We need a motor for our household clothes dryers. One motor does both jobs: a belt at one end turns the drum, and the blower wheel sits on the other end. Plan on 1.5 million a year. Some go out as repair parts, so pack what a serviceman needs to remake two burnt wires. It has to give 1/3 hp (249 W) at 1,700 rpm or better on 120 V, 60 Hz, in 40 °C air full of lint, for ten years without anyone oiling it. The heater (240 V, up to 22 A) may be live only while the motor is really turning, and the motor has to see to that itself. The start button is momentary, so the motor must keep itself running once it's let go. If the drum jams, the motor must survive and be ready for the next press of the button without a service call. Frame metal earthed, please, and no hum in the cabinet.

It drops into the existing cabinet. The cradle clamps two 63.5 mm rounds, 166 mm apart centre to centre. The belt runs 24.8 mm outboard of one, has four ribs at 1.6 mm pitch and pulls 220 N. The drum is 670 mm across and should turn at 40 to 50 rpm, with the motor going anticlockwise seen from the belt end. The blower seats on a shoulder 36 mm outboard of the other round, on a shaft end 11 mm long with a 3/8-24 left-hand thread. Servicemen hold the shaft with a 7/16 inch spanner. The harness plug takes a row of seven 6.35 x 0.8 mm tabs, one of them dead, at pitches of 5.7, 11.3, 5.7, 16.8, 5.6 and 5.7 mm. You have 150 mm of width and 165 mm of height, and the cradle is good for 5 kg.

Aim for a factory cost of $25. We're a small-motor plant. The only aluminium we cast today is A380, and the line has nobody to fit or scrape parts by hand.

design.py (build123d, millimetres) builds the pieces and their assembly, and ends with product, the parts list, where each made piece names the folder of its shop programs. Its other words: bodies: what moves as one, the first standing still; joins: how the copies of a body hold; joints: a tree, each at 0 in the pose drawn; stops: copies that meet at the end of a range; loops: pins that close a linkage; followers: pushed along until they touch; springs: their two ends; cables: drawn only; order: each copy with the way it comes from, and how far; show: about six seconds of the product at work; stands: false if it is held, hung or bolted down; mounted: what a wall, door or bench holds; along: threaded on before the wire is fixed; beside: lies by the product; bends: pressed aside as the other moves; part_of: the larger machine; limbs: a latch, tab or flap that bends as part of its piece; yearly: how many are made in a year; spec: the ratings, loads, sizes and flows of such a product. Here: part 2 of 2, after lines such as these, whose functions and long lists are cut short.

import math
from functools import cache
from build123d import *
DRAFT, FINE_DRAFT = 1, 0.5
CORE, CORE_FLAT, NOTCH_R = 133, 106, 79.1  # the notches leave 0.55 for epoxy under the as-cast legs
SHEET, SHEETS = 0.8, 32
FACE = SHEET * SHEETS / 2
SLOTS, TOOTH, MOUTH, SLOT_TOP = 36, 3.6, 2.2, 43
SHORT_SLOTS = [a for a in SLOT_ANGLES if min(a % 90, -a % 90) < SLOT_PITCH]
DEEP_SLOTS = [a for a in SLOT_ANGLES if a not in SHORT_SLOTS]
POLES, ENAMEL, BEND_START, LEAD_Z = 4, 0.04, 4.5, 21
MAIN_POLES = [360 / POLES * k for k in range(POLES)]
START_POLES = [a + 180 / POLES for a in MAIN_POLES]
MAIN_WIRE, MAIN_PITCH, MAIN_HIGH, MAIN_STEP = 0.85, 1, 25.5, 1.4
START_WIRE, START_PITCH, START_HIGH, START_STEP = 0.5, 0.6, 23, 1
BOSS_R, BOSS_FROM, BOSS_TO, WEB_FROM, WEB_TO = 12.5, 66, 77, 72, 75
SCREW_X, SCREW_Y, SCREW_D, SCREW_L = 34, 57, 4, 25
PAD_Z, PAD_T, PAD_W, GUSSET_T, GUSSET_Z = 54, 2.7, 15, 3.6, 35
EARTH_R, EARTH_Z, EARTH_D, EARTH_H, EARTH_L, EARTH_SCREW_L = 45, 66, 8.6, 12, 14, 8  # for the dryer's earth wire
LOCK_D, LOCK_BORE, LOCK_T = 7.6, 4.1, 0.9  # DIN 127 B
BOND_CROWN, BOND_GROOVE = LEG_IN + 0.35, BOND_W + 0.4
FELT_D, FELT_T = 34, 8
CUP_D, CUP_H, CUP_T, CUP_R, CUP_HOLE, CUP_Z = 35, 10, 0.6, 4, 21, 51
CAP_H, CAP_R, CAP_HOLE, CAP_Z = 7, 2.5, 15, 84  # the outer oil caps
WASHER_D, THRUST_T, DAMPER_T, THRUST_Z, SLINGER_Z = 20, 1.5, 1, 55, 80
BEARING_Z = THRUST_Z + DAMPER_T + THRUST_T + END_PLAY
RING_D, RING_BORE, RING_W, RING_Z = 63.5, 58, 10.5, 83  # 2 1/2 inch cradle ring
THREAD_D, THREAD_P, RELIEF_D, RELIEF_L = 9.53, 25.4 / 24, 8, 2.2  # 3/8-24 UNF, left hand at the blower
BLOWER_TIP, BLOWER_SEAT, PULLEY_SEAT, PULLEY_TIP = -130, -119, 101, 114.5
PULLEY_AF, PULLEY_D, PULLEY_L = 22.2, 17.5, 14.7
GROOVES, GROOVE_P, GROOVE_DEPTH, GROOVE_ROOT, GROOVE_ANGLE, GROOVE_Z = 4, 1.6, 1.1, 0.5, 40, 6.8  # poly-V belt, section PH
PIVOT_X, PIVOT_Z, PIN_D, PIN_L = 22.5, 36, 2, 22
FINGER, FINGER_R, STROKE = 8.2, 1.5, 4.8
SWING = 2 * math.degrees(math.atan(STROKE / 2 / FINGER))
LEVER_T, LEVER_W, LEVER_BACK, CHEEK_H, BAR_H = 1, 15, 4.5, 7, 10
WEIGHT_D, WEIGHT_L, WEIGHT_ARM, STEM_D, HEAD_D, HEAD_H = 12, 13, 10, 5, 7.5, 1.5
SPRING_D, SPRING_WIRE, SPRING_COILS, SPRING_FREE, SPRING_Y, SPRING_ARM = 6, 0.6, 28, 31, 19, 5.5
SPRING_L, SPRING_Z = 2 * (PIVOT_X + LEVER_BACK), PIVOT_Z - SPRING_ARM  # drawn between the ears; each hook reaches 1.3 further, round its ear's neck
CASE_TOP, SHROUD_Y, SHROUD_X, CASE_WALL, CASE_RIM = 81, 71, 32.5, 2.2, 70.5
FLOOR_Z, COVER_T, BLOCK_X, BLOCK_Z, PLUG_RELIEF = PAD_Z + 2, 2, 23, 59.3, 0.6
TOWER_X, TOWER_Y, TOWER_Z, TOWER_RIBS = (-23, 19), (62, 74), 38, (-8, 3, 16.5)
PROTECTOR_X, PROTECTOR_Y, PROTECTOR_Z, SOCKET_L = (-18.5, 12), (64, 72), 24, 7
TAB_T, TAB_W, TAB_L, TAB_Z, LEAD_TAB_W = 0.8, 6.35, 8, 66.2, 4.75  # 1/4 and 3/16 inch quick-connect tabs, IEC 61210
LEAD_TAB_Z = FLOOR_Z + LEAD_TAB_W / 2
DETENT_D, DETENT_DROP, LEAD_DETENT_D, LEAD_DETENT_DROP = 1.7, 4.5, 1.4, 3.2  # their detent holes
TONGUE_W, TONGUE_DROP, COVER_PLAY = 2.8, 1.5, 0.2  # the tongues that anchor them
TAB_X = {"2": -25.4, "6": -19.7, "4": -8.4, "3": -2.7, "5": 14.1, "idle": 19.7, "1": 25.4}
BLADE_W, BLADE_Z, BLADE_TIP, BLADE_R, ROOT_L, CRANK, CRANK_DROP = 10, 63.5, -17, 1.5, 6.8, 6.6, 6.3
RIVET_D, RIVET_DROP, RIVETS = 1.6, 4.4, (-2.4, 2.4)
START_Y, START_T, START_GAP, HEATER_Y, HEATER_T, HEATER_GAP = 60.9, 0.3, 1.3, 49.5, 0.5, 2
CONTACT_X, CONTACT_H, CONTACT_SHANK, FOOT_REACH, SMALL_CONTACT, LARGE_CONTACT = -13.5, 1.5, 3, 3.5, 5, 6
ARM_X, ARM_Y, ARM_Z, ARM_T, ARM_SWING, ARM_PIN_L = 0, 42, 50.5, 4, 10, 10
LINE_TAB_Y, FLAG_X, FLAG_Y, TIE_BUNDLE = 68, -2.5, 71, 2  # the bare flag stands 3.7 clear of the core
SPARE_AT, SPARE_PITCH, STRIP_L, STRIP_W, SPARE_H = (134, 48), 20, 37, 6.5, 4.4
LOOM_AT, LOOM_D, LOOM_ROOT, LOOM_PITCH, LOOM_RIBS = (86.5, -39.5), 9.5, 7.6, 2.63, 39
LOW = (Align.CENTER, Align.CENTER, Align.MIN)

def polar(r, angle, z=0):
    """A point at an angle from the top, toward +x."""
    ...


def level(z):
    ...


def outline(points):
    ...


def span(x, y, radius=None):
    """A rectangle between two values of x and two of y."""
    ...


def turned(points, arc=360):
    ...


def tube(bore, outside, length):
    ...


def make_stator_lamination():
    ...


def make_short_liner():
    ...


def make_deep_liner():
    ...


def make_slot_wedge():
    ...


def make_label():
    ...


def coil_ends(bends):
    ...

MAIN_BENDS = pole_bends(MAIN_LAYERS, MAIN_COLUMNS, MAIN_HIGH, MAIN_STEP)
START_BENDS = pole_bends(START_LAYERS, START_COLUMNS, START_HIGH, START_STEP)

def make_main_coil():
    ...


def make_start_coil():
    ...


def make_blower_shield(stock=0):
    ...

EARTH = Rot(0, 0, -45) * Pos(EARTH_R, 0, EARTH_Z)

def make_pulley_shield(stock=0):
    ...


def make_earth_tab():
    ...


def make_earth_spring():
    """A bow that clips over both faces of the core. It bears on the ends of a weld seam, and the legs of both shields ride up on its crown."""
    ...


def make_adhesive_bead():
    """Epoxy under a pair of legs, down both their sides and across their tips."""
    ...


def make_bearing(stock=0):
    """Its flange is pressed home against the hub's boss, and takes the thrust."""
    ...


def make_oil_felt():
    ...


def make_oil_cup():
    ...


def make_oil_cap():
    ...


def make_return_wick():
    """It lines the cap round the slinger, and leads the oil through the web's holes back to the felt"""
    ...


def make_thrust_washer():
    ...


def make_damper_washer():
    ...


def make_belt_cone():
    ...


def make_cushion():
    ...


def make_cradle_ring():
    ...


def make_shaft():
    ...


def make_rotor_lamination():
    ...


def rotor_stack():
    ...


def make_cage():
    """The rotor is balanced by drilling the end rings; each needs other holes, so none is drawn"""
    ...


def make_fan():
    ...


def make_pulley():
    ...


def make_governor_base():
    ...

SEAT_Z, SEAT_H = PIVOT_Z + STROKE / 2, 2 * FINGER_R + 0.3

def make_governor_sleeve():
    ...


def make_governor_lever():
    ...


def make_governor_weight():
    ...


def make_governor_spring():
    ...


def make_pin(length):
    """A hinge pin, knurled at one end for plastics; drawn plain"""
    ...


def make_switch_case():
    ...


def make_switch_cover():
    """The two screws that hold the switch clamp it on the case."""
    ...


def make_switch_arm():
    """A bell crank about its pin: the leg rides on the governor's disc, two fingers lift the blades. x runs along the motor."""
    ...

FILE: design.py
def contact_hole(d):
    return d / 2 + 0.1


START_LOW = START_Y - START_T - 2 * CONTACT_H - START_GAP
HEATER_LOW = HEATER_Y - HEATER_T - 2 * CONTACT_H - HEATER_GAP
FEET = {"3": (START_Y + 2 * CONTACT_H + TAB_T, SMALL_CONTACT), "6": (START_LOW, SMALL_CONTACT), "2": (HEATER_LOW, LARGE_CONTACT)}  # top of the foot, its contact

ROOTS = {"5": START_Y, "1": HEATER_Y}


def terminal_shape(name, stem):
    """A terminal's flat part, about the shroud's floor and the blades' middle; stem: how far down it reaches."""
    floor, rim = FLOOR_Z - BLADE_Z, CASE_RIM - COVER_PLAY - BLADE_Z
    tabs = [(TAB_Z, TAB_W, DETENT_D, DETENT_DROP)] + [(LEAD_TAB_Z, LEAD_TAB_W, LEAD_DETENT_D, LEAD_DETENT_DROP)] * (name in "3456")
    with BuildSketch() as flat:
        add(span((floor, rim), (-4, 0)))
        add(span((floor - (8 if name == "4" else 1), rim + 1), (-TONGUE_DROP - TONGUE_W / 2, TONGUE_W / 2 - TONGUE_DROP)))  # tongues; that of 4 plugs into the protector
        for z, w, detent, drop in tabs:
            left, right = z - BLADE_Z - w / 2, z - BLADE_Z + w / 2
            add(outline([(left, 0), (right, 0), (right, TAB_L, 1), (left, TAB_L, 1)]))
            with Locations((z - BLADE_Z, TAB_L - drop)):
                Circle(detent / 2, mode=Mode.SUBTRACT)
        if stem:
            add(span((-BLADE_W / 2, BLADE_W / 2), (-stem, -1)))
    return flat.sketch


def rivet_holes(y):
    with BuildPart() as holes:
        with Locations(*[(0, y - RIVET_DROP, z) for z in RIVETS]):
            Cylinder(RIVET_D / 2 + 0.05, 3 * CRANK, rotation=(0, 90, 0))
    return holes.part


def make_terminal(name):
    t, h = TAB_T, TAB_T / 2
    with BuildPart() as terminal:
        with BuildSketch(Plane.ZY.offset(-h)):
            add(terminal_shape(name, SHROUD_Y - HEATER_Y + ROOT_L if name == "1" else 0))
        extrude(amount=t)
        if name == "5":  # cranked away from the contacts, for a longer blade
            drop, end = CRANK_DROP, START_Y - ROOT_L - SHROUD_Y
            with BuildSketch():
                add(outline([(h, -2), (h, -drop, t), (CRANK + h, -drop, 2 * t), (CRANK + h, end), (CRANK - h, end), (CRANK - h, -drop - t, t), (-h, -drop - t, 2 * t), (-h, -2)]))
            extrude(amount=BLADE_W / 2, both=True)
        if name in ROOTS:
            add(rivet_holes(ROOTS[name] - SHROUD_Y), mode=Mode.SUBTRACT)
        if name in FEET:
            drop, reach = SHROUD_Y - FEET[name][0], CONTACT_X - TAB_X[name]
            way, end = math.copysign(h, reach), reach + math.copysign(FOOT_REACH, reach)
            with BuildSketch():
                add(outline([(way, -2), (way, -drop, t), (end, -drop), (end, -drop - t), (-way, -drop - t, 2 * t), (-way, -2)]))
            extrude(amount=BLADE_W / 2, both=True)
            with Locations((reach, -drop)):
                Cylinder(contact_hole(FEET[name][1]) / 2, 4 * t, rotation=(90, 0, 0), mode=Mode.SUBTRACT)
    return terminal.part


def blade_root(name):
    return TAB_X[name] + CRANK * (name == "5") - TAB_T / 2


def make_blade(name, t, contact):
    """A leaf about the top of its root, on the face of its terminal. It is bent further down than it sits, to press its run contact."""
    tip = BLADE_TIP - blade_root(name)
    with BuildPart() as blade:
        with BuildSketch():
            add(outline([(0, -ROOT_L), (0, 0, BLADE_R + t), (tip, 0), (tip, -t), (-t, -t, BLADE_R), (-t, -ROOT_L)]))
        extrude(amount=BLADE_W / 2, both=True)
        with Locations((CONTACT_X - blade_root(name), 0)):
            Cylinder(contact_hole(contact) / 2, 2, rotation=(90, 0, 0), mode=Mode.SUBTRACT)
        add(rivet_holes(0), mode=Mode.SUBTRACT)
    return blade.part


def make_start_blade():
    return make_blade("5", START_T, SMALL_CONTACT)


def make_heater_blade():
    return make_blade("1", HEATER_T, LARGE_CONTACT)


# Bought parts

def make_contact(d, grip, double=False):
    """A silver-faced rivet as set, its face up."""
    shank, upset = contact_hole(d) / 2, -grip - (CONTACT_SHANK - grip) / 2.25
    head = [(shank, 0), (d / 2, 0), (d / 2, CONTACT_H - 0.3), (d / 6, CONTACT_H), (0, CONTACT_H)]
    tail = [(r, -grip - z) for r, z in head] if double else [(shank, -grip), (0.375 * d, -grip), (0.375 * d, upset), (0, upset)]
    return turned(tail[::-1] + head)


def make_rivet(grip):
    head = [(RIVET_D / 2, 0), (1.4, 0), (1.1, 0.6), (0, 0.96)]
    return turned([(r, -grip - z) for r, z in head[::-1]] + head)


def make_screw(length):
    with BuildPart() as screw:
        add(turned([(0, -length), (SCREW_D / 2 - 0.45, -length), (SCREW_D / 2, 0.48 - length), (SCREW_D / 2, 0), (4, 0), (4, 3.1, 1.6), (0, 3.1)]))
        with Locations((0, 0, 3.1)):
            for angle in (0, 90):
                Box(4, 0.9, 3.6, rotation=(0, 0, angle), mode=Mode.SUBTRACT)
    return screw.part


def make_lock_washer():
    """Pressed flat, with its split."""
    with BuildPart() as washer:
        add(tube(LOCK_BORE, LOCK_D, LOCK_T))
        with Locations(Location((LOCK_D / 2, 0, LOCK_T / 2), (30, 0, 0))):
            Box(LOCK_D / 2, 0.3, 4 * LOCK_T, mode=Mode.SUBTRACT)
    return washer.part


SOCKET = Pos(TAB_X["4"], SHROUD_Y - TONGUE_DROP, PAD_Z - SOCKET_L)


def make_protector():
    with BuildPart() as body:
        with BuildSketch(level(TOWER_Z)):
            add(span((TOWER_X[0] + 2, PROTECTOR_X[1]), PROTECTOR_Y))
            offset(amount=-0.1)
        extrude(amount=PAD_Z - TOWER_Z, taper=FINE_DRAFT)
        with BuildSketch(level(TOWER_Z)):
            add(span(PROTECTOR_X, PROTECTOR_Y))
        extrude(amount=PROTECTOR_Z - TOWER_Z)
        with BuildSketch(level(PROTECTOR_Z + 2.5)):
            add(span((-26.4, -8.7), (PROTECTOR_Y[0], PROTECTOR_Y[1] - 1.5), 0.8))
        extrude(amount=-8.5)
        with Locations(SOCKET):
            Box(TAB_T + 0.8, TONGUE_W + 0.8, SOCKET_L, align=LOW, mode=Mode.SUBTRACT)
    return body.part


def make_protector_socket():
    """It takes the tongue of terminal 4"""
    with BuildPart() as socket:
        with BuildSketch():
            Rectangle(TAB_T + 0.8, TONGUE_W + 0.8)
            Rectangle(TAB_T, TONGUE_W, mode=Mode.SUBTRACT)
        extrude(amount=SOCKET_L)
    return socket.part


def make_protector_line_tab():
    x = PROTECTOR_X[0]
    with BuildPart() as tab:
        with BuildSketch(level(27)):
            add(span((x - TAB_T, x), (LINE_TAB_Y - 2, LINE_TAB_Y + 3.5)))
        extrude(amount=TOWER_Z - 27)
        with BuildSketch(Plane.XZ.offset(-LINE_TAB_Y - TAB_T)):
            add(outline([(x, 30.8), (x - 9.3, 30.8, 1.2), (x - 9.3, 30.8 + TAB_W, 1.2), (x, 30.8 + TAB_W)]))
            with Locations((x - 5.5, 34)):
                Circle(0.8, mode=Mode.SUBTRACT)
        extrude(amount=TAB_T)
    return tab.part


def make_protector_motor_tab():
    with BuildPart() as tab:
        Box(TAB_T, TAB_L + 2, LEAD_TAB_W, align=(Align.CENTER, Align.MIN, Align.CENTER))
        with Locations((0, TAB_L + 2 - LEAD_DETENT_DROP)):
            Cylinder(LEAD_DETENT_D / 2, TAB_T, rotation=(0, 90, 0), mode=Mode.SUBTRACT)
    return tab.part


FLAG_TOP, FLAG_BARREL = TAB_L - 0.8, 7


def make_flag_receptacle():
    with BuildPart() as flag:
        with BuildSketch(Plane.XZ.offset(-1)):
            RectangleRounded(2, LEAD_TAB_W + 0.85, 0.5)
            Rectangle(TAB_T, LEAD_TAB_W, mode=Mode.SUBTRACT)
        extrude(amount=1 - TAB_L)
        with Locations((0, FLAG_TOP, -FLAG_BARREL)):
            Cylinder(1, FLAG_BARREL - LEAD_TAB_W / 2 - 0.1, align=LOW)
    return flag.part


def make_lead_tie():
    with BuildPart() as tie:
        add(tube(TIE_BUNDLE, TIE_BUNDLE + 2, 2.5))
        with Locations((TIE_BUNDLE / 2 + 0.5, TIE_BUNDLE / 2 + 1.9, 1.25)):
            Box(5, 3.6, 4.7)
    return tie.part


def make_spare_housings():
    """Two nylon housings on their carrier strip."""
    with BuildPart() as housing:
        with BuildSketch(Plane.XZ):
            RectangleRounded(6.6, SPARE_H, 1)
        extrude(amount=7)
        for y, w in ((7, 6.6), (9.5, 4.8)):
            with BuildSketch(Plane.XZ.offset(y)):
                RectangleRounded(w, SPARE_H, 1)
        loft()
        with BuildSketch(Plane.XZ.offset(9.5)):
            RectangleRounded(4.8, SPARE_H, 1)
        extrude(amount=4.5)
        for y, w in ((14, 4.8), (18.5, 8.2), (22, 8.2)):
            with BuildSketch(Plane.XZ.offset(y)):
                RectangleRounded(w, SPARE_H, 1)
        loft(ruled=True)
        add(make_spare_receptacle(), mode=Mode.SUBTRACT)
        with BuildSketch(Plane.XZ.offset(22)):
            Circle(1.7)
        extrude(amount=-7, mode=Mode.SUBTRACT)
    with BuildPart() as strip:
        with BuildSketch(level(-SPARE_H / 2)):
            add(span((2 - STRIP_L / 2, 2 + STRIP_L / 2), (0, STRIP_W)))
        extrude(amount=0.6)
        with GridLocations(SPARE_PITCH, 1, 2, 1):
            add(housing.part)
    return strip.part


def make_spare_receptacle():
    with BuildPart() as metal:
        with BuildSketch(Plane.XZ):
            RectangleRounded(4.2, 2.2, 0.8)
        extrude(amount=7)
        with BuildSketch(Plane.XZ.offset(7)):
            Circle(1.4)
        extrude(amount=8)
    return metal.part

def make_wire_sleeve():
    rib = [(LOOM_ROOT / 2, 0.1), (LOOM_D / 2, 0.22), (LOOM_D / 2, 0.78), (LOOM_ROOT / 2, 0.9)]
    bore, length = LOOM_ROOT / 2 - 0.4, LOOM_RIBS * LOOM_PITCH
    return turned([(bore, 0.1 * LOOM_PITCH), *[(r, (k + z) * LOOM_PITCH) for k in range(LOOM_RIBS) for r, z in rib], (bore, length - 0.1 * LOOM_PITCH)])


MOTOR = Pos(0, 0, CORE / 2) * Rot(90, 0, 0)
BLOWER = MOTOR * Rot(180, 0, 0)
ENDS = (BLOWER, MOTOR)
LEVERS = [MOTOR * Rot(0, 0, a) * Pos(PIVOT_X, 0, PIVOT_Z) for a in (0, 180)]
TERMINALS = {name: MOTOR * Pos(x, SHROUD_Y, BLADE_Z) for name, x in TAB_X.items()}
FLAGS = [Pos(TAB_X[name], SHROUD_Y, LEAD_TAB_Z) for name in "35"] + [Plane((FLAG_X, FLAG_Y, PROTECTOR_Z - 2), x_dir=(0, 1, 0), z_dir=(-1, 0, 0)).location]
TIES = [(-25, 73, 22.5), (10, 74.5, 31)]


def rivet_place(name, z):
    return MOTOR * Pos(blade_root(name) + TAB_T, ROOTS[name] - RIVET_DROP, BLADE_Z + z) * Rot(0, 90, 0)


def contact_place(y, up):
    return MOTOR * Pos(CONTACT_X, y, BLADE_Z) * Rot(-90 * up, 0, 0)


if __name__ == "__main__":
    stator_sheet, rotor_sheet, short_liner, deep_liner, wedge = make_stator_lamination(), make_rotor_lamination(), make_short_liner(), make_deep_liner(), make_slot_wedge()
    main_coil, start_coil, bead, wick, ring, flag = make_main_coil(), make_start_coil(), make_adhesive_bead(), make_return_wick(), make_cradle_ring(), make_flag_receptacle()
    assembly = Compound(children=[
        *[MOTOR * Pos(0, 0, k * SHEET - FACE) * stator_sheet for k in range(SHEETS)],  # Stator lamination
        *[MOTOR * Rot(0, 0, a) * short_liner for a in SHORT_SLOTS],  # Short liner
        *[MOTOR * Rot(0, 0, a) * deep_liner for a in DEEP_SLOTS],  # Deep liner
        *[MOTOR * Rot(0, 0, a) * Pos(0, SLOT_TOP) * Rot(0, 0, 180) * wedge for a in SHORT_SLOTS + DEEP_SLOTS],  # Slot wedge
        *[MOTOR * Rot(0, 0, -a) * main_coil for a in MAIN_POLES],  # Main coil
        *[MOTOR * Rot(0, 0, -a) * start_coil for a in START_POLES],  # Start coil
        Pos(0, 0, CORE) * make_label(),  # Label-1
        BLOWER * make_blower_shield(),  # Blower shield-1
        MOTOR * make_pulley_shield(),  # Pulley shield-1
        MOTOR * EARTH * make_earth_tab(),  # Earth tab-1
        MOTOR * EARTH * Pos(0, 0, TAB_T) * make_lock_washer(),  # Lock washer-1
        MOTOR * EARTH * Pos(0, 0, TAB_T + LOCK_T) * make_screw(EARTH_SCREW_L),  # Earth screw-1
        *[MOTOR * Rot(0, 0, 45 + 90 * k) * Pos(0, BOND_CROWN) * Rot(0, 90, 0) * make_earth_spring() for k in range(4)],  # Earth spring
        *[MOTOR * Rot(0, 0, 135 + 90 * k) * bead for k in range(4)],  # Adhesive bead
        *[end * Pos(0, 0, BEARING_Z) * make_bearing() for end in ENDS],  # Bearing
        *[end * Pos(0, 0, BOSS_FROM - FELT_T) * make_oil_felt() for end in ENDS],  # Oil felt
        *[end * wick for end in ENDS],  # Return wick
        *[end * Pos(0, 0, CUP_Z) * make_oil_cup() for end in ENDS],  # Oil cup
        *[end * Pos(0, 0, CAP_Z) * Rot(180, 0, 0) * make_oil_cap() for end in ENDS],  # Oil cap
        MOTOR * make_belt_cone(),  # Belt cone-1
        *[end * make_cushion() for end in ENDS],  # Cushion
        BLOWER * Pos(0, 0, RING_Z) * ring,  # Orange ring-1
        MOTOR * Pos(0, 0, RING_Z) * ring,  # Green ring-1
        MOTOR * make_shaft(),  # Shaft-1
        *[MOTOR * place * rotor_sheet for place in rotor_stack()],  # Rotor lamination
        MOTOR * make_cage(),  # Cage-1
        BLOWER * make_fan(),  # Fan-1
        *[end * Pos(0, 0, THRUST_Z) * make_damper_washer() for end in ENDS],  # Damper washer
        *[end * Pos(0, 0, THRUST_Z + DAMPER_T) * make_thrust_washer() for end in ENDS],  # Thrust washer
        *[end * Pos(0, 0, SLINGER_Z) * make_damper_washer() for end in ENDS],  # Oil slinger
        MOTOR * Pos(0, 0, PULLEY_SEAT) * Rot(0, 0, 30) * make_pulley(),  # Pulley-1
        MOTOR * make_governor_base(),  # Governor base-1
        MOTOR * make_governor_sleeve(),  # Governor sleeve-1
        *[lever * make_governor_lever() for lever in LEVERS],  # Governor lever
        *[lever * Pos(LEVER_BACK, 0, -WEIGHT_ARM) * Rot(0, 90, 0) * make_governor_weight() for lever in LEVERS],  # Governor weight
        *[lever * Pos(0, PIN_L / 2) * Rot(90, 0, 0) * make_pin(PIN_L) for lever in LEVERS],  # Lever pin
        *[MOTOR * Pos(-SPRING_L / 2, side * SPRING_Y, SPRING_Z) * Rot(0, 90, 0) * make_governor_spring() for side in (1, -1)],  # Governor spring
        MOTOR * make_switch_case(),  # Switch case-1
        MOTOR * make_switch_cover(),  # Switch cover-1
        MOTOR * Plane((ARM_X + ARM_T / 2, ARM_Y, ARM_Z), x_dir=(0, 0, 1), z_dir=(-1, 0, 0)).location * make_switch_arm(),  # Switch arm-1
        MOTOR * Pos(ARM_X - ARM_PIN_L / 2, ARM_Y, ARM_Z) * Rot(0, 90, 0) * make_pin(ARM_PIN_L),  # Arm pin-1
        TERMINALS["1"] * make_terminal("1"),  # Terminal 1-1
        TERMINALS["2"] * make_terminal("2"),  # Terminal 2-1
        TERMINALS["3"] * make_terminal("3"),  # Terminal 3-1
        TERMINALS["4"] * make_terminal("4"),  # Terminal 4-1
        TERMINALS["5"] * make_terminal("5"),  # Terminal 5-1
        TERMINALS["6"] * make_terminal("6"),  # Terminal 6-1
        TERMINALS["idle"] * make_terminal("idle"),  # Idle terminal-1
        MOTOR * Pos(blade_root("5"), START_Y, BLADE_Z) * make_start_blade(),  # Start blade-1
        MOTOR * Pos(blade_root("1"), HEATER_Y, BLADE_Z) * make_heater_blade(),  # Heater blade-1
        *[rivet_place("5", z) * make_rivet(TAB_T + START_T) for z in RIVETS],  # Start rivet
        *[rivet_place("1", z) * make_rivet(TAB_T + HEATER_T) for z in RIVETS],  # Heater rivet
        contact_place(FEET["3"][0] - TAB_T, -1) * make_contact(SMALL_CONTACT, TAB_T),  # Fixed start contact-1
        contact_place(START_LOW, 1) * make_contact(SMALL_CONTACT, TAB_T),  # Fixed start contact-2
        contact_place(START_Y, 1) * make_contact(SMALL_CONTACT, START_T, double=True),  # Moving start contact-1
        contact_place(HEATER_LOW, 1) * make_contact(LARGE_CONTACT, TAB_T),  # Fixed heater contact-1
        contact_place(HEATER_Y - HEATER_T, -1) * make_contact(LARGE_CONTACT, HEATER_T),  # Moving heater contact-1
        *[MOTOR * Pos(side * SCREW_X, SCREW_Y, CASE_RIM + COVER_T) * make_screw(SCREW_L) for side in (1, -1)],  # Switch screw
        MOTOR * make_protector(),  # Protector-1
        MOTOR * SOCKET * make_protector_socket(),  # Protector socket-1
        MOTOR * make_protector_line_tab(),  # Protector line tab-1
        MOTOR * FLAGS[2] * Pos(0, -2) * make_protector_motor_tab(),  # Protector motor tab-1
        *[MOTOR * place * flag for place in FLAGS],  # Flag receptacle
        *[MOTOR * Pos(x - 1.25, y, z) * Rot(0, 90, 0) * make_lead_tie() for x, y, z in TIES],  # Lead tie
        Pos(*SPARE_AT, SPARE_H / 2) * make_spare_housings(),  # Spare housings-1
        *[Pos(*SPARE_AT, SPARE_H / 2) * Pos(side * SPARE_PITCH / 2, 0) * make_spare_receptacle() for side in (1, -1)],  # Spare receptacle
        Pos(*LOOM_AT, LOOM_D / 2) * Rot(0, 90, 0) * make_wire_sleeve(),  # Wire sleeve-1
    ])


def at(*point):
    """A point of the motor, as it lies."""
    return list((MOTOR * Pos(*point)).position)


def copies(name, count):
    return [f"{name}-{k + 1}" for k in range(count)]


def made(folder, material, finish, **more):
    return {"folder": folder, "material": material, "finish": finish, **more}


def bought(name, material, finish, **more):
    return {"bought": name, "material": material, "finish": finish, **more}


def put(*names, way=None, travel=40, **more):
    return {"put": list(names), **({"from": way, "travel": travel} if way else {}), **more}


def lead(wire, *points):
    """Winding wire through points of the motor."""
    points = [Vector(at(*p)) for p in points]
    ways = [(points[min(k + 1, len(points) - 1)] - points[max(k - 1, 0)]).normalized() for k in range(len(points))]
    return {"d": wire, "finish": "copper", "through": [["frame", list(p), list(w)] for p, w in zip(points, ways)]}


def tail(bends, pole, end, *out):
    """The outer (0) or inner (1) end of the coil at that angle, and on over the end turns."""
    p = coil_ends(bends)[end]
    r, a = math.hypot(p.X, p.Y), pole + math.degrees(math.atan2(p.X, p.Y))
    return [polar(r, a, p.Z), polar(r, a, p.Z + 1)] + [polar(radius, a, z) for radius, z in out]


def jumper(bends, wire, pole, end, r, z):
    """Joins like ends of two neighbouring poles, so that they are of opposite sense."""
    a, b = tail(bends, pole, end, (r, z)), tail(bends, pole + 90, end, (r, z))
    start = math.degrees(math.atan2(a[0].X, a[0].Y))
    return lead(wire, *a, *[polar(r, start + k, z) for k in (15, 35, 55, 75)], *b[::-1])


def barrel(flag):
    return [(FLAGS[flag] * Pos(0, FLAG_TOP, -FLAG_BARREL - z)).position for z in (2, 0)]


TO_PULLEY, TO_BLOWER, UP, RIGHT, LEFT = [0, -1, 0], [0, 1, 0], [0, 0, 1], [1, 0, 0], [-1, 0, 0]
STATOR, ROTOR = copies("Stator lamination", SHEETS), copies("Rotor lamination", SHEETS)
LINERS, WEDGES = copies("Short liner", len(SHORT_SLOTS)) + copies("Deep liner", len(DEEP_SLOTS)), copies("Slot wedge", SLOTS)
COILS, BEADS, SHIELDS = copies("Main coil", POLES) + copies("Start coil", POLES), copies("Adhesive bead", 4), ["Blower shield-1", "Pulley shield-1"]
CONTACTS = [("Fixed start contact-1", "Terminal 3-1"), ("Fixed start contact-2", "Terminal 6-1"), ("Fixed heater contact-1", "Terminal 2-1"),
            ("Moving start contact-1", "Start blade-1"), ("Moving heater contact-1", "Heater blade-1")]
BLADES = [("Start", "5", START_Y, START_T, START_GAP, "Fixed start contact-2"), ("Heater", "1", HEATER_Y, HEATER_T, HEATER_GAP, "Fixed heater contact-1")]
PROTECTOR = "motor thermal protector 1/3 hp 120 V, opens within 2.5 s at 38 A locked rotor, self-resetting cut-out 130 C"
SPARES = "insulated push-on terminals on a carrier strip"


def blade_swing(name, gap):
    return math.degrees(gap / (blade_root(name) - 2 - CONTACT_X + 1))


product = {
    "name": "Clothes dryer drive motor",
    "yearly": 1500000,
    "part_of": "clothes dryer",
    "pieces": {
        "Stator lamination": made("stator_lamination", "steel DC01", "blackened steel"),
        "Short liner": made("short_liner", "PET", "#d9d9d2 plastic", flexible=True),
        "Deep liner": made("deep_liner", "PET", "#d9d9d2 plastic", flexible=True),
        "Slot wedge": made("slot_wedge", "PET", "#d9d9d2 plastic", flexible=True),
        "Main coil": made("main_coil", "copper", "copper", flexible=True),
        "Start coil": made("start_coil", "copper", "copper", flexible=True),
        "Label": made("label", "PET", "white plastic", flexible=True),
        "Blower shield": made("blower_shield", "aluminium A380", "aluminium"),
        "Pulley shield": made("pulley_shield", "aluminium A380", "aluminium"),
        "Earth tab": made("earth_tab", "brass C260", "tin"),
        "Lock washer": bought("spring lock washer M4, DIN 127 B, 4.1 x 7.6 x 0.9", "zinc steel", "zinc steel"),
        "Earth screw": {"bought": f"ISO7045 M{SCREW_D}x{EARTH_SCREW_L}"},
        "Earth spring": made("earth_spring", "phosphor bronze", "tin", flexible=True),
        "Adhesive bead": bought("two-part structural epoxy resin, cures at room temperature, bears 150 C", "epoxy resin", "#7d8374 plastic"),
        "Bearing": made("bearing", "sintered bronze", "bronze"),  # sized in a die, which keeps its pores open, and soaked in oil
        "Oil felt": made("oil_felt", "felt", "felt"),
        "Return wick": bought("oil-soaked fibre wicking, injected as a paste", "felt", "felt"),
        "Oil cup": made("oil_cup", "steel DC01", "zinc steel"),
        "Oil cap": made("oil_cap", "steel DC01", "zinc steel"),
        "Belt cone": made("belt_cone", "PA6", "#c9c6bb plastic"),
        "Cushion": made("cushion", "rubber NBR", "black rubber"),
        "Orange ring": made("cradle_ring", "PA6", "#cf5f30 plastic"),
        "Green ring": made("cradle_ring", "PA6", "#128050 plastic"),
        "Shaft": made("shaft", "steel C45", "blackened steel", threads=[  # the second, the blower's, is left-handed
            {"male": True, "d": THREAD_D, "pitch": THREAD_P, "from": [0, 0, start], "to": [0, 0, tip]} for start, tip in ((PULLEY_SEAT + RELIEF_L, PULLEY_TIP), (BLOWER_SEAT - RELIEF_L, BLOWER_TIP))]),
        "Rotor lamination": made("rotor_lamination", "steel DC01", "steel"),
        "Cage": made("cage", "aluminium A380", "aluminium"),
        "Fan": made("fan", "PA6-GF30 V0", "#6b2620 plastic"),
        "Damper washer": made("damper_washer", "rubber NBR", "black rubber"),
        "Thrust washer": made("thrust_washer", "PA6", "white plastic"),
        "Oil slinger": made("damper_washer", "rubber NBR", "black rubber"),
        "Pulley": made("pulley", "free-cutting steel 11SMnPb30", "zinc steel", threads=[{"male": False, "d": THREAD_D, "pitch": THREAD_P, "from": [0, 0, 0], "to": [0, 0, PULLEY_L]}]),
        "Governor base": made("governor_base", "PA6-GF30", "black plastic"),
        "Governor sleeve": made("governor_sleeve", "PA6", "black plastic"),
        "Governor lever": made("governor_lever", "steel DC01", "zinc steel"),
        "Governor weight": made("governor_weight", "cold-heading steel C10C", "zinc steel", set=True),
        "Lever pin": bought(f"knurled hinge pin {PIN_D} x {PIN_L}", "steel", "steel"),
        "Governor spring": made("governor_spring", "spring steel", "steel"),
        "Switch case": made("switch_case", "PBT-GF30 V0", "black plastic"),
        "Switch cover": made("switch_cover", "PBT-GF30 V0", "black plastic"),
        "Switch arm": made("switch_arm", "PBT-GF30 V0", "white plastic"),
        "Arm pin": bought(f"knurled hinge pin {PIN_D} x {ARM_PIN_L}", "steel", "steel"),
        **{f"Terminal {n}": made(f"terminal_{n}", "brass C260", "brass") for n in "123456"},
        "Idle terminal": made("terminal_idle", "brass C260", "brass"),
        "Start blade": made("start_blade", "phosphor bronze", "bronze", flexible=True),
        "Heater blade": made("heater_blade", "phosphor bronze", "bronze", flexible=True),
        "Start rivet": bought(f"RIVET {RIVET_D}x{TAB_T + START_T:g}", "copper", "copper"),
        "Heater rivet": bought(f"RIVET {RIVET_D}x{TAB_T + HEATER_T:g}", "copper", "copper"),
        "Fixed start contact": bought("silver contact rivet 5 x 1.5, shank 2.5 x 3, 20 A", "copper", "silver", set=True),
        "Moving start contact": bought("double-faced silver contact rivet 5 x 1.5, 20 A", "copper", "silver", set=True),
        "Fixed heater contact": bought("silver contact rivet 6 x 1.5, shank 3 x 3, 25 A", "copper", "silver", set=True),
        "Moving heater contact": bought("silver contact rivet 6 x 1.5, shank 3 x 3, 25 A", "copper", "silver", set=True),
        "Switch screw": {"bought": f"ISO7045 M{SCREW_D}x{SCREW_L}"},
        "Protector": bought(PROTECTOR, "bakelite", "black plastic"),
        "Protector socket": bought(PROTECTOR, "brass", "brass"),
        "Protector line tab": bought(PROTECTOR, "brass", "brass"),
        "Protector motor tab": bought(PROTECTOR, "brass", "brass"),
        "Flag receptacle": bought("flag push-on crimp terminal 4.8 x 0.8", "brass", "tin"),
        "Lead tie": bought("heat-stabilised cable tie, 2.5 wide, 105 C", "PA6", "black plastic"),
        "Spare housings": bought(SPARES, "PA6", "#a9c8d8 plastic"),
        "Spare receptacle": bought(SPARES, "brass", "tin"),
        "Wire sleeve": bought("corrugated wire sleeve 1/4 inch x 4 inch", "PP", "black plastic"),
    },
    "bodies": {
        "frame": [],
        "rotor": ["Shaft-1", *ROTOR, "Cage-1", "Fan-1", *copies("Damper washer", 2), *copies("Thrust washer", 2), *copies("Oil slinger", 2),
                  "Pulley-1", "Governor base-1", *copies("Lever pin", 2), *copies("Governor spring", 2)],
        "sleeve": ["Governor sleeve-1"],
        **{f"lever {k}": [f"Governor lever-{k}", f"Governor weight-{k}"] for k in (1, 2)},
        "arm": ["Switch arm-1"],
    },
    "joins": [
        *[[a, b, "weld"] for a, b in zip(STATOR, STATOR[1:])],  # four TIG seams, down the grooves, hold the stack and earth every sheet
        *[[liner, other, "glue"] for liner, wedge in zip(LINERS, WEDGES) for other in (wedge, STATOR[SHEETS // 2])],  # baked varnish holds films and coils over their whole length
        *[[coil, films[(SHORT_SLOTS + DEEP_SLOTS).index(-(pole + slot) % 360)], "glue"]
          for coil, pole, (films, slot) in zip(COILS, MAIN_POLES + START_POLES, [(LINERS, 35)] * POLES + [(WEDGES, 30)] * POLES)],
        ["Label-1", STATOR[SHEETS // 2], "glue"],
        *[[bead, other, "glue"] for bead in BEADS for other in (*SHIELDS, *STATOR[2:-2])],
        *[[spring, bead, "glue"] for spring, bead in zip(copies("Earth spring", 4), BEADS)],
        *[[f"{name}-{k + 1}", shield, "press"] for k, shield in enumerate(SHIELDS) for name in ("Bearing", "Oil cup", "Oil cap", "Cushion")],
        *[[f"Oil felt-{k}", f"Bearing-{k}", "press"] for k in (1, 2)],
        ["Belt cone-1", SHIELDS[1], "snap"], ["Orange ring-1", "Cushion-1", "press"], ["Green ring-1", "Cushion-2", "press"],
        *[["Cage-1", sheet, "overmould"] for sheet in ROTOR],
        *[[name, "Shaft-1", "press"] for name in (*ROTOR, "Fan-1", "Governor base-1", *copies("Damper washer", 2), *copies("Oil slinger", 2))],
        *[[f"Lever pin-{k}", "Governor base-1", "press"] for k in (1, 2)],
        *[[f"Governor weight-{k}", f"Governor lever-{k}", "stake"] for k in (1, 2)],
        ["Arm pin-1", "Switch case-1", "press"],
        *[[contact, carrier, "stake"] for contact, carrier in CONTACTS],
        ["Protector-1", "Switch case-1", "snap"],
        *[[socket, tab, "press"] for socket, tab in zip([*copies("Flag receptacle", 3), "Protector socket-1"],  # sprung push-on sockets
                                                        ("Terminal 3-1", "Terminal 5-1", "Protector motor tab-1", "Terminal 4-1"))],
    ],
    "joints": [
        {"name": "shaft", "type": "hinge", "on": "frame", "moves": "rotor", "at": at(0, 0, 0), "axis": TO_PULLEY},
        {"name": "governor", "type": "slide", "on": "rotor", "moves": "sleeve", "at": at(0, 0, SEAT_Z), "axis": TO_BLOWER, "range": [0, STROKE]},
        *[{"name": f"weight {k}", "type": "hinge", "on": "rotor", "moves": f"lever {k}", "at": at(side * PIVOT_X, 0, PIVOT_Z), "axis": [0, 0, -side], "range": [0, SWING]} for k, side in ((1, 1), (2, -1))],
        {"name": "arm", "type": "hinge", "on": "frame", "moves": "arm", "at": at(ARM_X, ARM_Y, ARM_Z), "axis": RIGHT, "range": [0, ARM_SWING]},
    ],
    "loops": [{"between": ["sleeve", f"lever {k}"], "type": "slot", "at": at(side * (PIVOT_X - FINGER), 0, SEAT_Z), "axis": UP, "along": RIGHT} for k, side in ((1, 1), (2, -1))],

    "limbs": [{"name": f"{kind.lower()} blade", "of": f"{kind} blade-1", "box": [[-50, -1, -BLADE_W], [-2, 1, BLADE_W]], "at": at(blade_root(n) - 2, y - t / 2, BLADE_Z), "axis": TO_PULLEY,
               "range": [0, blade_swing(n, gap)], "with": [f"Moving {kind.lower()} contact-1"]} for kind, n, y, t, gap, _ in BLADES],
    "followers": [
        {"joint": "arm", "between": ["Switch arm-1", "Governor sleeve-1"], "toward": 1},
        *[{"joint": f"{kind.lower()} blade", "between": [f"{kind.lower()} blade", "Switch arm-1"], "toward": 1} for kind, *_ in BLADES],
    ],
    "bends": [["Start blade-1", "Switch arm-1"]],  # at rest the finger bows the blade against its start contact; drawn straight
    "stops": [
        {"joint": "governor", "at": STROKE, "between": ["Governor sleeve-1", "Governor base-1"]},
        *[{"joint": f"weight {k}", "at": 0, "between": [f"Governor lever-{k}", "Governor base-1"]} for k in (1, 2)],
        {"joint": "arm", "at": ARM_SWING, "between": ["Switch arm-1", "Switch case-1"]},
        *[{"joint": f"{kind.lower()} blade", "at": blade_swing(n, gap), "between": [f"Moving {kind.lower()} contact-1", fixed]} for kind, n, _, _, gap, fixed in BLADES],
    ],
    "springs": [{"copy": f"Governor spring-{k}", "from": ["lever 2", at(-SPRING_L / 2, side * SPRING_Y, SPRING_Z)],
                 "to": ["lever 1", at(SPRING_L / 2, side * SPRING_Y, SPRING_Z)]} for k, side in ((1, 1), (2, -1))],
    "cables": [  # so joined, the field turns anticlockwise seen from the pulley, which tightens both threads
        *[jumper(MAIN_BENDS, MAIN_WIRE, pole, end, 61.5, 24 - 4 * end) for pole, end in ((90, 1), (180, 0), (270, 1))],
        *[jumper(START_BENDS, START_WIRE, pole, end, 43, 27 - 3 * end) for pole, end in ((135, 1), (225, 0), (315, 1))],
        lead(MAIN_WIRE, *tail(MAIN_BENDS, 0, 0), (-33, 62, 27), (-28, 72, 23), TIES[0], (-8, 76, 28), (8, 78, 40), *barrel(1)),
        lead(START_WIRE, *tail(START_BENDS, 45, 0, (45, 39)), (-18, 54, 41), (-32, 63, 34), (-30, 70, 24), TIES[0], (-10, 76, 29), (-2.5, 78, 39), *barrel(0)),
        lead(MAIN_WIRE, *tail(MAIN_BENDS, 90, 0), (37, 55, 30), (22, 70, 32), TIES[1], (9, 74.5, 28), (19, 73, 20), (15, FLAG_Y + 1, 14.5), *barrel(2)),
        lead(START_WIRE, *tail(START_BENDS, 135, 0, (45, 38)), (46, 25, 41), (38, 50, 36), (21, 70, 34), TIES[1], (9, 75.5, 28), (20, 74, 20), (15, FLAG_Y + 2, 14.5), *barrel(2)),
    ],
    "order": [
        put(STATOR[0]), *[put(sheet, way=TO_PULLEY) for sheet in STATOR[1:]],  # on a mandrel, and welded
        put(*LINERS, way=TO_PULLEY),
        *[put(coil, in_place="wound") for coil in COILS],  # wound on forms and drawn into the slots
        put(*WEDGES, way=TO_PULLEY),
        {"group": "governor", "steps": [
            put("Governor base-1"),
            *[{"group": f"lever {k}", "steps": [put(f"Governor lever-{k}"), put(f"Governor weight-{k}", way=way)]} for k, way in ((1, LEFT), (2, RIGHT))],
            put("Governor sleeve-1", way=TO_PULLEY),
            put("@lever 1", way=RIGHT), put("@lever 2", way=LEFT),
            put(*copies("Lever pin", 2), way=UP),
            put("Governor spring-1", way=UP), put("Governor spring-2", way=[0, 0, -1])]},
        {"group": "rotor", "steps": [
            put(ROTOR[0]), *[put(sheet, way=TO_PULLEY) for sheet in ROTOR[1:]],
            put("Cage-1", way=TO_PULLEY),  # cast through the stack
            put("Shaft-1", way=TO_PULLEY, travel=160),  # to depth; then the core is skimmed, running on the journals
            put("@governor", way=TO_PULLEY, travel=120), put("Fan-1", way=TO_BLOWER, travel=130),
            *[put(f"{name}-{k}", way=way, travel=90) for name in ("Damper washer", "Thrust washer") for k, way in ((1, TO_BLOWER), (2, TO_PULLEY))]]},
        put("@rotor", way=TO_BLOWER, travel=170),  # shims centre it in the bore until the epoxy has cured
        *[put(spring, way=[x, 0, z]) for spring, (x, z) in zip(copies("Earth spring", 4), ((-1, 1), (-1, -1), (1, -1), (1, 1)))],
        {"group": "switch", "steps": [
            put("Switch case-1"), put("Switch arm-1", way=TO_BLOWER), put("Arm pin-1", way=LEFT),
            *[{"group": f"pole {k}", "steps": [put(carrier), put(contact, way=[0, 0, 1 if k in (1, 2, 3) else -1])]} for k, (contact, carrier) in enumerate(CONTACTS)],
            *[{"group": kind, "steps": [put(f"Terminal {n}-1"), put(f"@pole {k}", way=LEFT), put(*copies(f"{kind} rivet", 2), way=RIGHT)]} for k, (kind, n, *_) in enumerate(BLADES, 3)],
            *[put(name, way=TO_PULLEY) for name in ("@pole 0", "@pole 1", "@pole 2", "@Start", "@Heater", "Terminal 4-1", "Idle terminal-1", "Switch cover-1")],
            put("Protector-1", "Protector socket-1", "Protector line tab-1", "Protector motor tab-1", way=TO_BLOWER),
            put("Flag receptacle-3", way=TO_BLOWER)]},
        *[{"group": f"end {k}", "steps": [put(shield), put(f"Bearing-{k}", way=inner, travel=90), put(f"Return wick-{k}", in_place="poured"),
                                          *[put(f"{name}-{k}", way=inner, travel=90) for name in ("Oil felt", "Oil cup")], *more]}
          for k, shield, inner, more in ((1, SHIELDS[0], TO_PULLEY, []), (2, SHIELDS[1], TO_BLOWER, [put("@switch", way=UP, travel=70), put(*copies("Switch screw", 2), way=TO_PULLEY)]))],
        put("@end 1", way=TO_BLOWER, travel=140),
        put("@end 2", way=TO_PULLEY, travel=140),  # the switch comes with it, so that its arm meets the governor's disc face on
        put(*BEADS, in_place="poured"),  # a fixture holds the shields apart at the end play until it has cured
        *[put(name, way=TO_PULLEY) for name in ("Earth tab-1", "Lock washer-1", "Earth screw-1")],
        put(*copies("Flag receptacle", 2), way=UP), put(*copies("Lead tie", 2), in_place="tied"),
        *[put(name, way=TO_BLOWER, travel=70) for name in ("Oil slinger-1", "Oil cap-1", "Cushion-1", "Orange ring-1")],
        *[put(name, way=TO_PULLEY, travel=60) for name in ("Oil slinger-2", "Oil cap-2", "Cushion-2", "Green ring-1", "Belt cone-1", "Pulley-1")],
        put("Label-1", way=UP),
        put("Spare housings-1", *copies("Spare receptacle", 2), way=UP), put("Wire sleeve-1", way=UP),
    ],
    "stands": False,
    "mounted": ["Orange ring-1", "Green ring-1"],
    "beside": ["Spare housings-1", *copies("Spare receptacle", 2), "Wire sleeve-1"],
    "spec": {"volts": 120, "watts": 440, "size": [None, PULLEY_SEAT + PULLEY_L - BLOWER_TIP, None], "grams": 4200,
             "loads": [{"joint": "shaft", "newton_metres": 1.38}, {"on": "Pulley-1", "newtons": 220, "way": UP, "at": at(0, 0, PULLEY_SEAT + GROOVE_Z)}]},
    "show": [
        {"move": {"shaft": 360}, "seconds": 1.5},
        {"move": {"shaft": 900, "governor": STROKE}, "seconds": 1, "steady": True},
        {"move": {"shaft": 2160}, "seconds": 2, "steady": True},
        {"move": {"shaft": 2520, "governor": 0}, "seconds": 1.5},
    ],
}
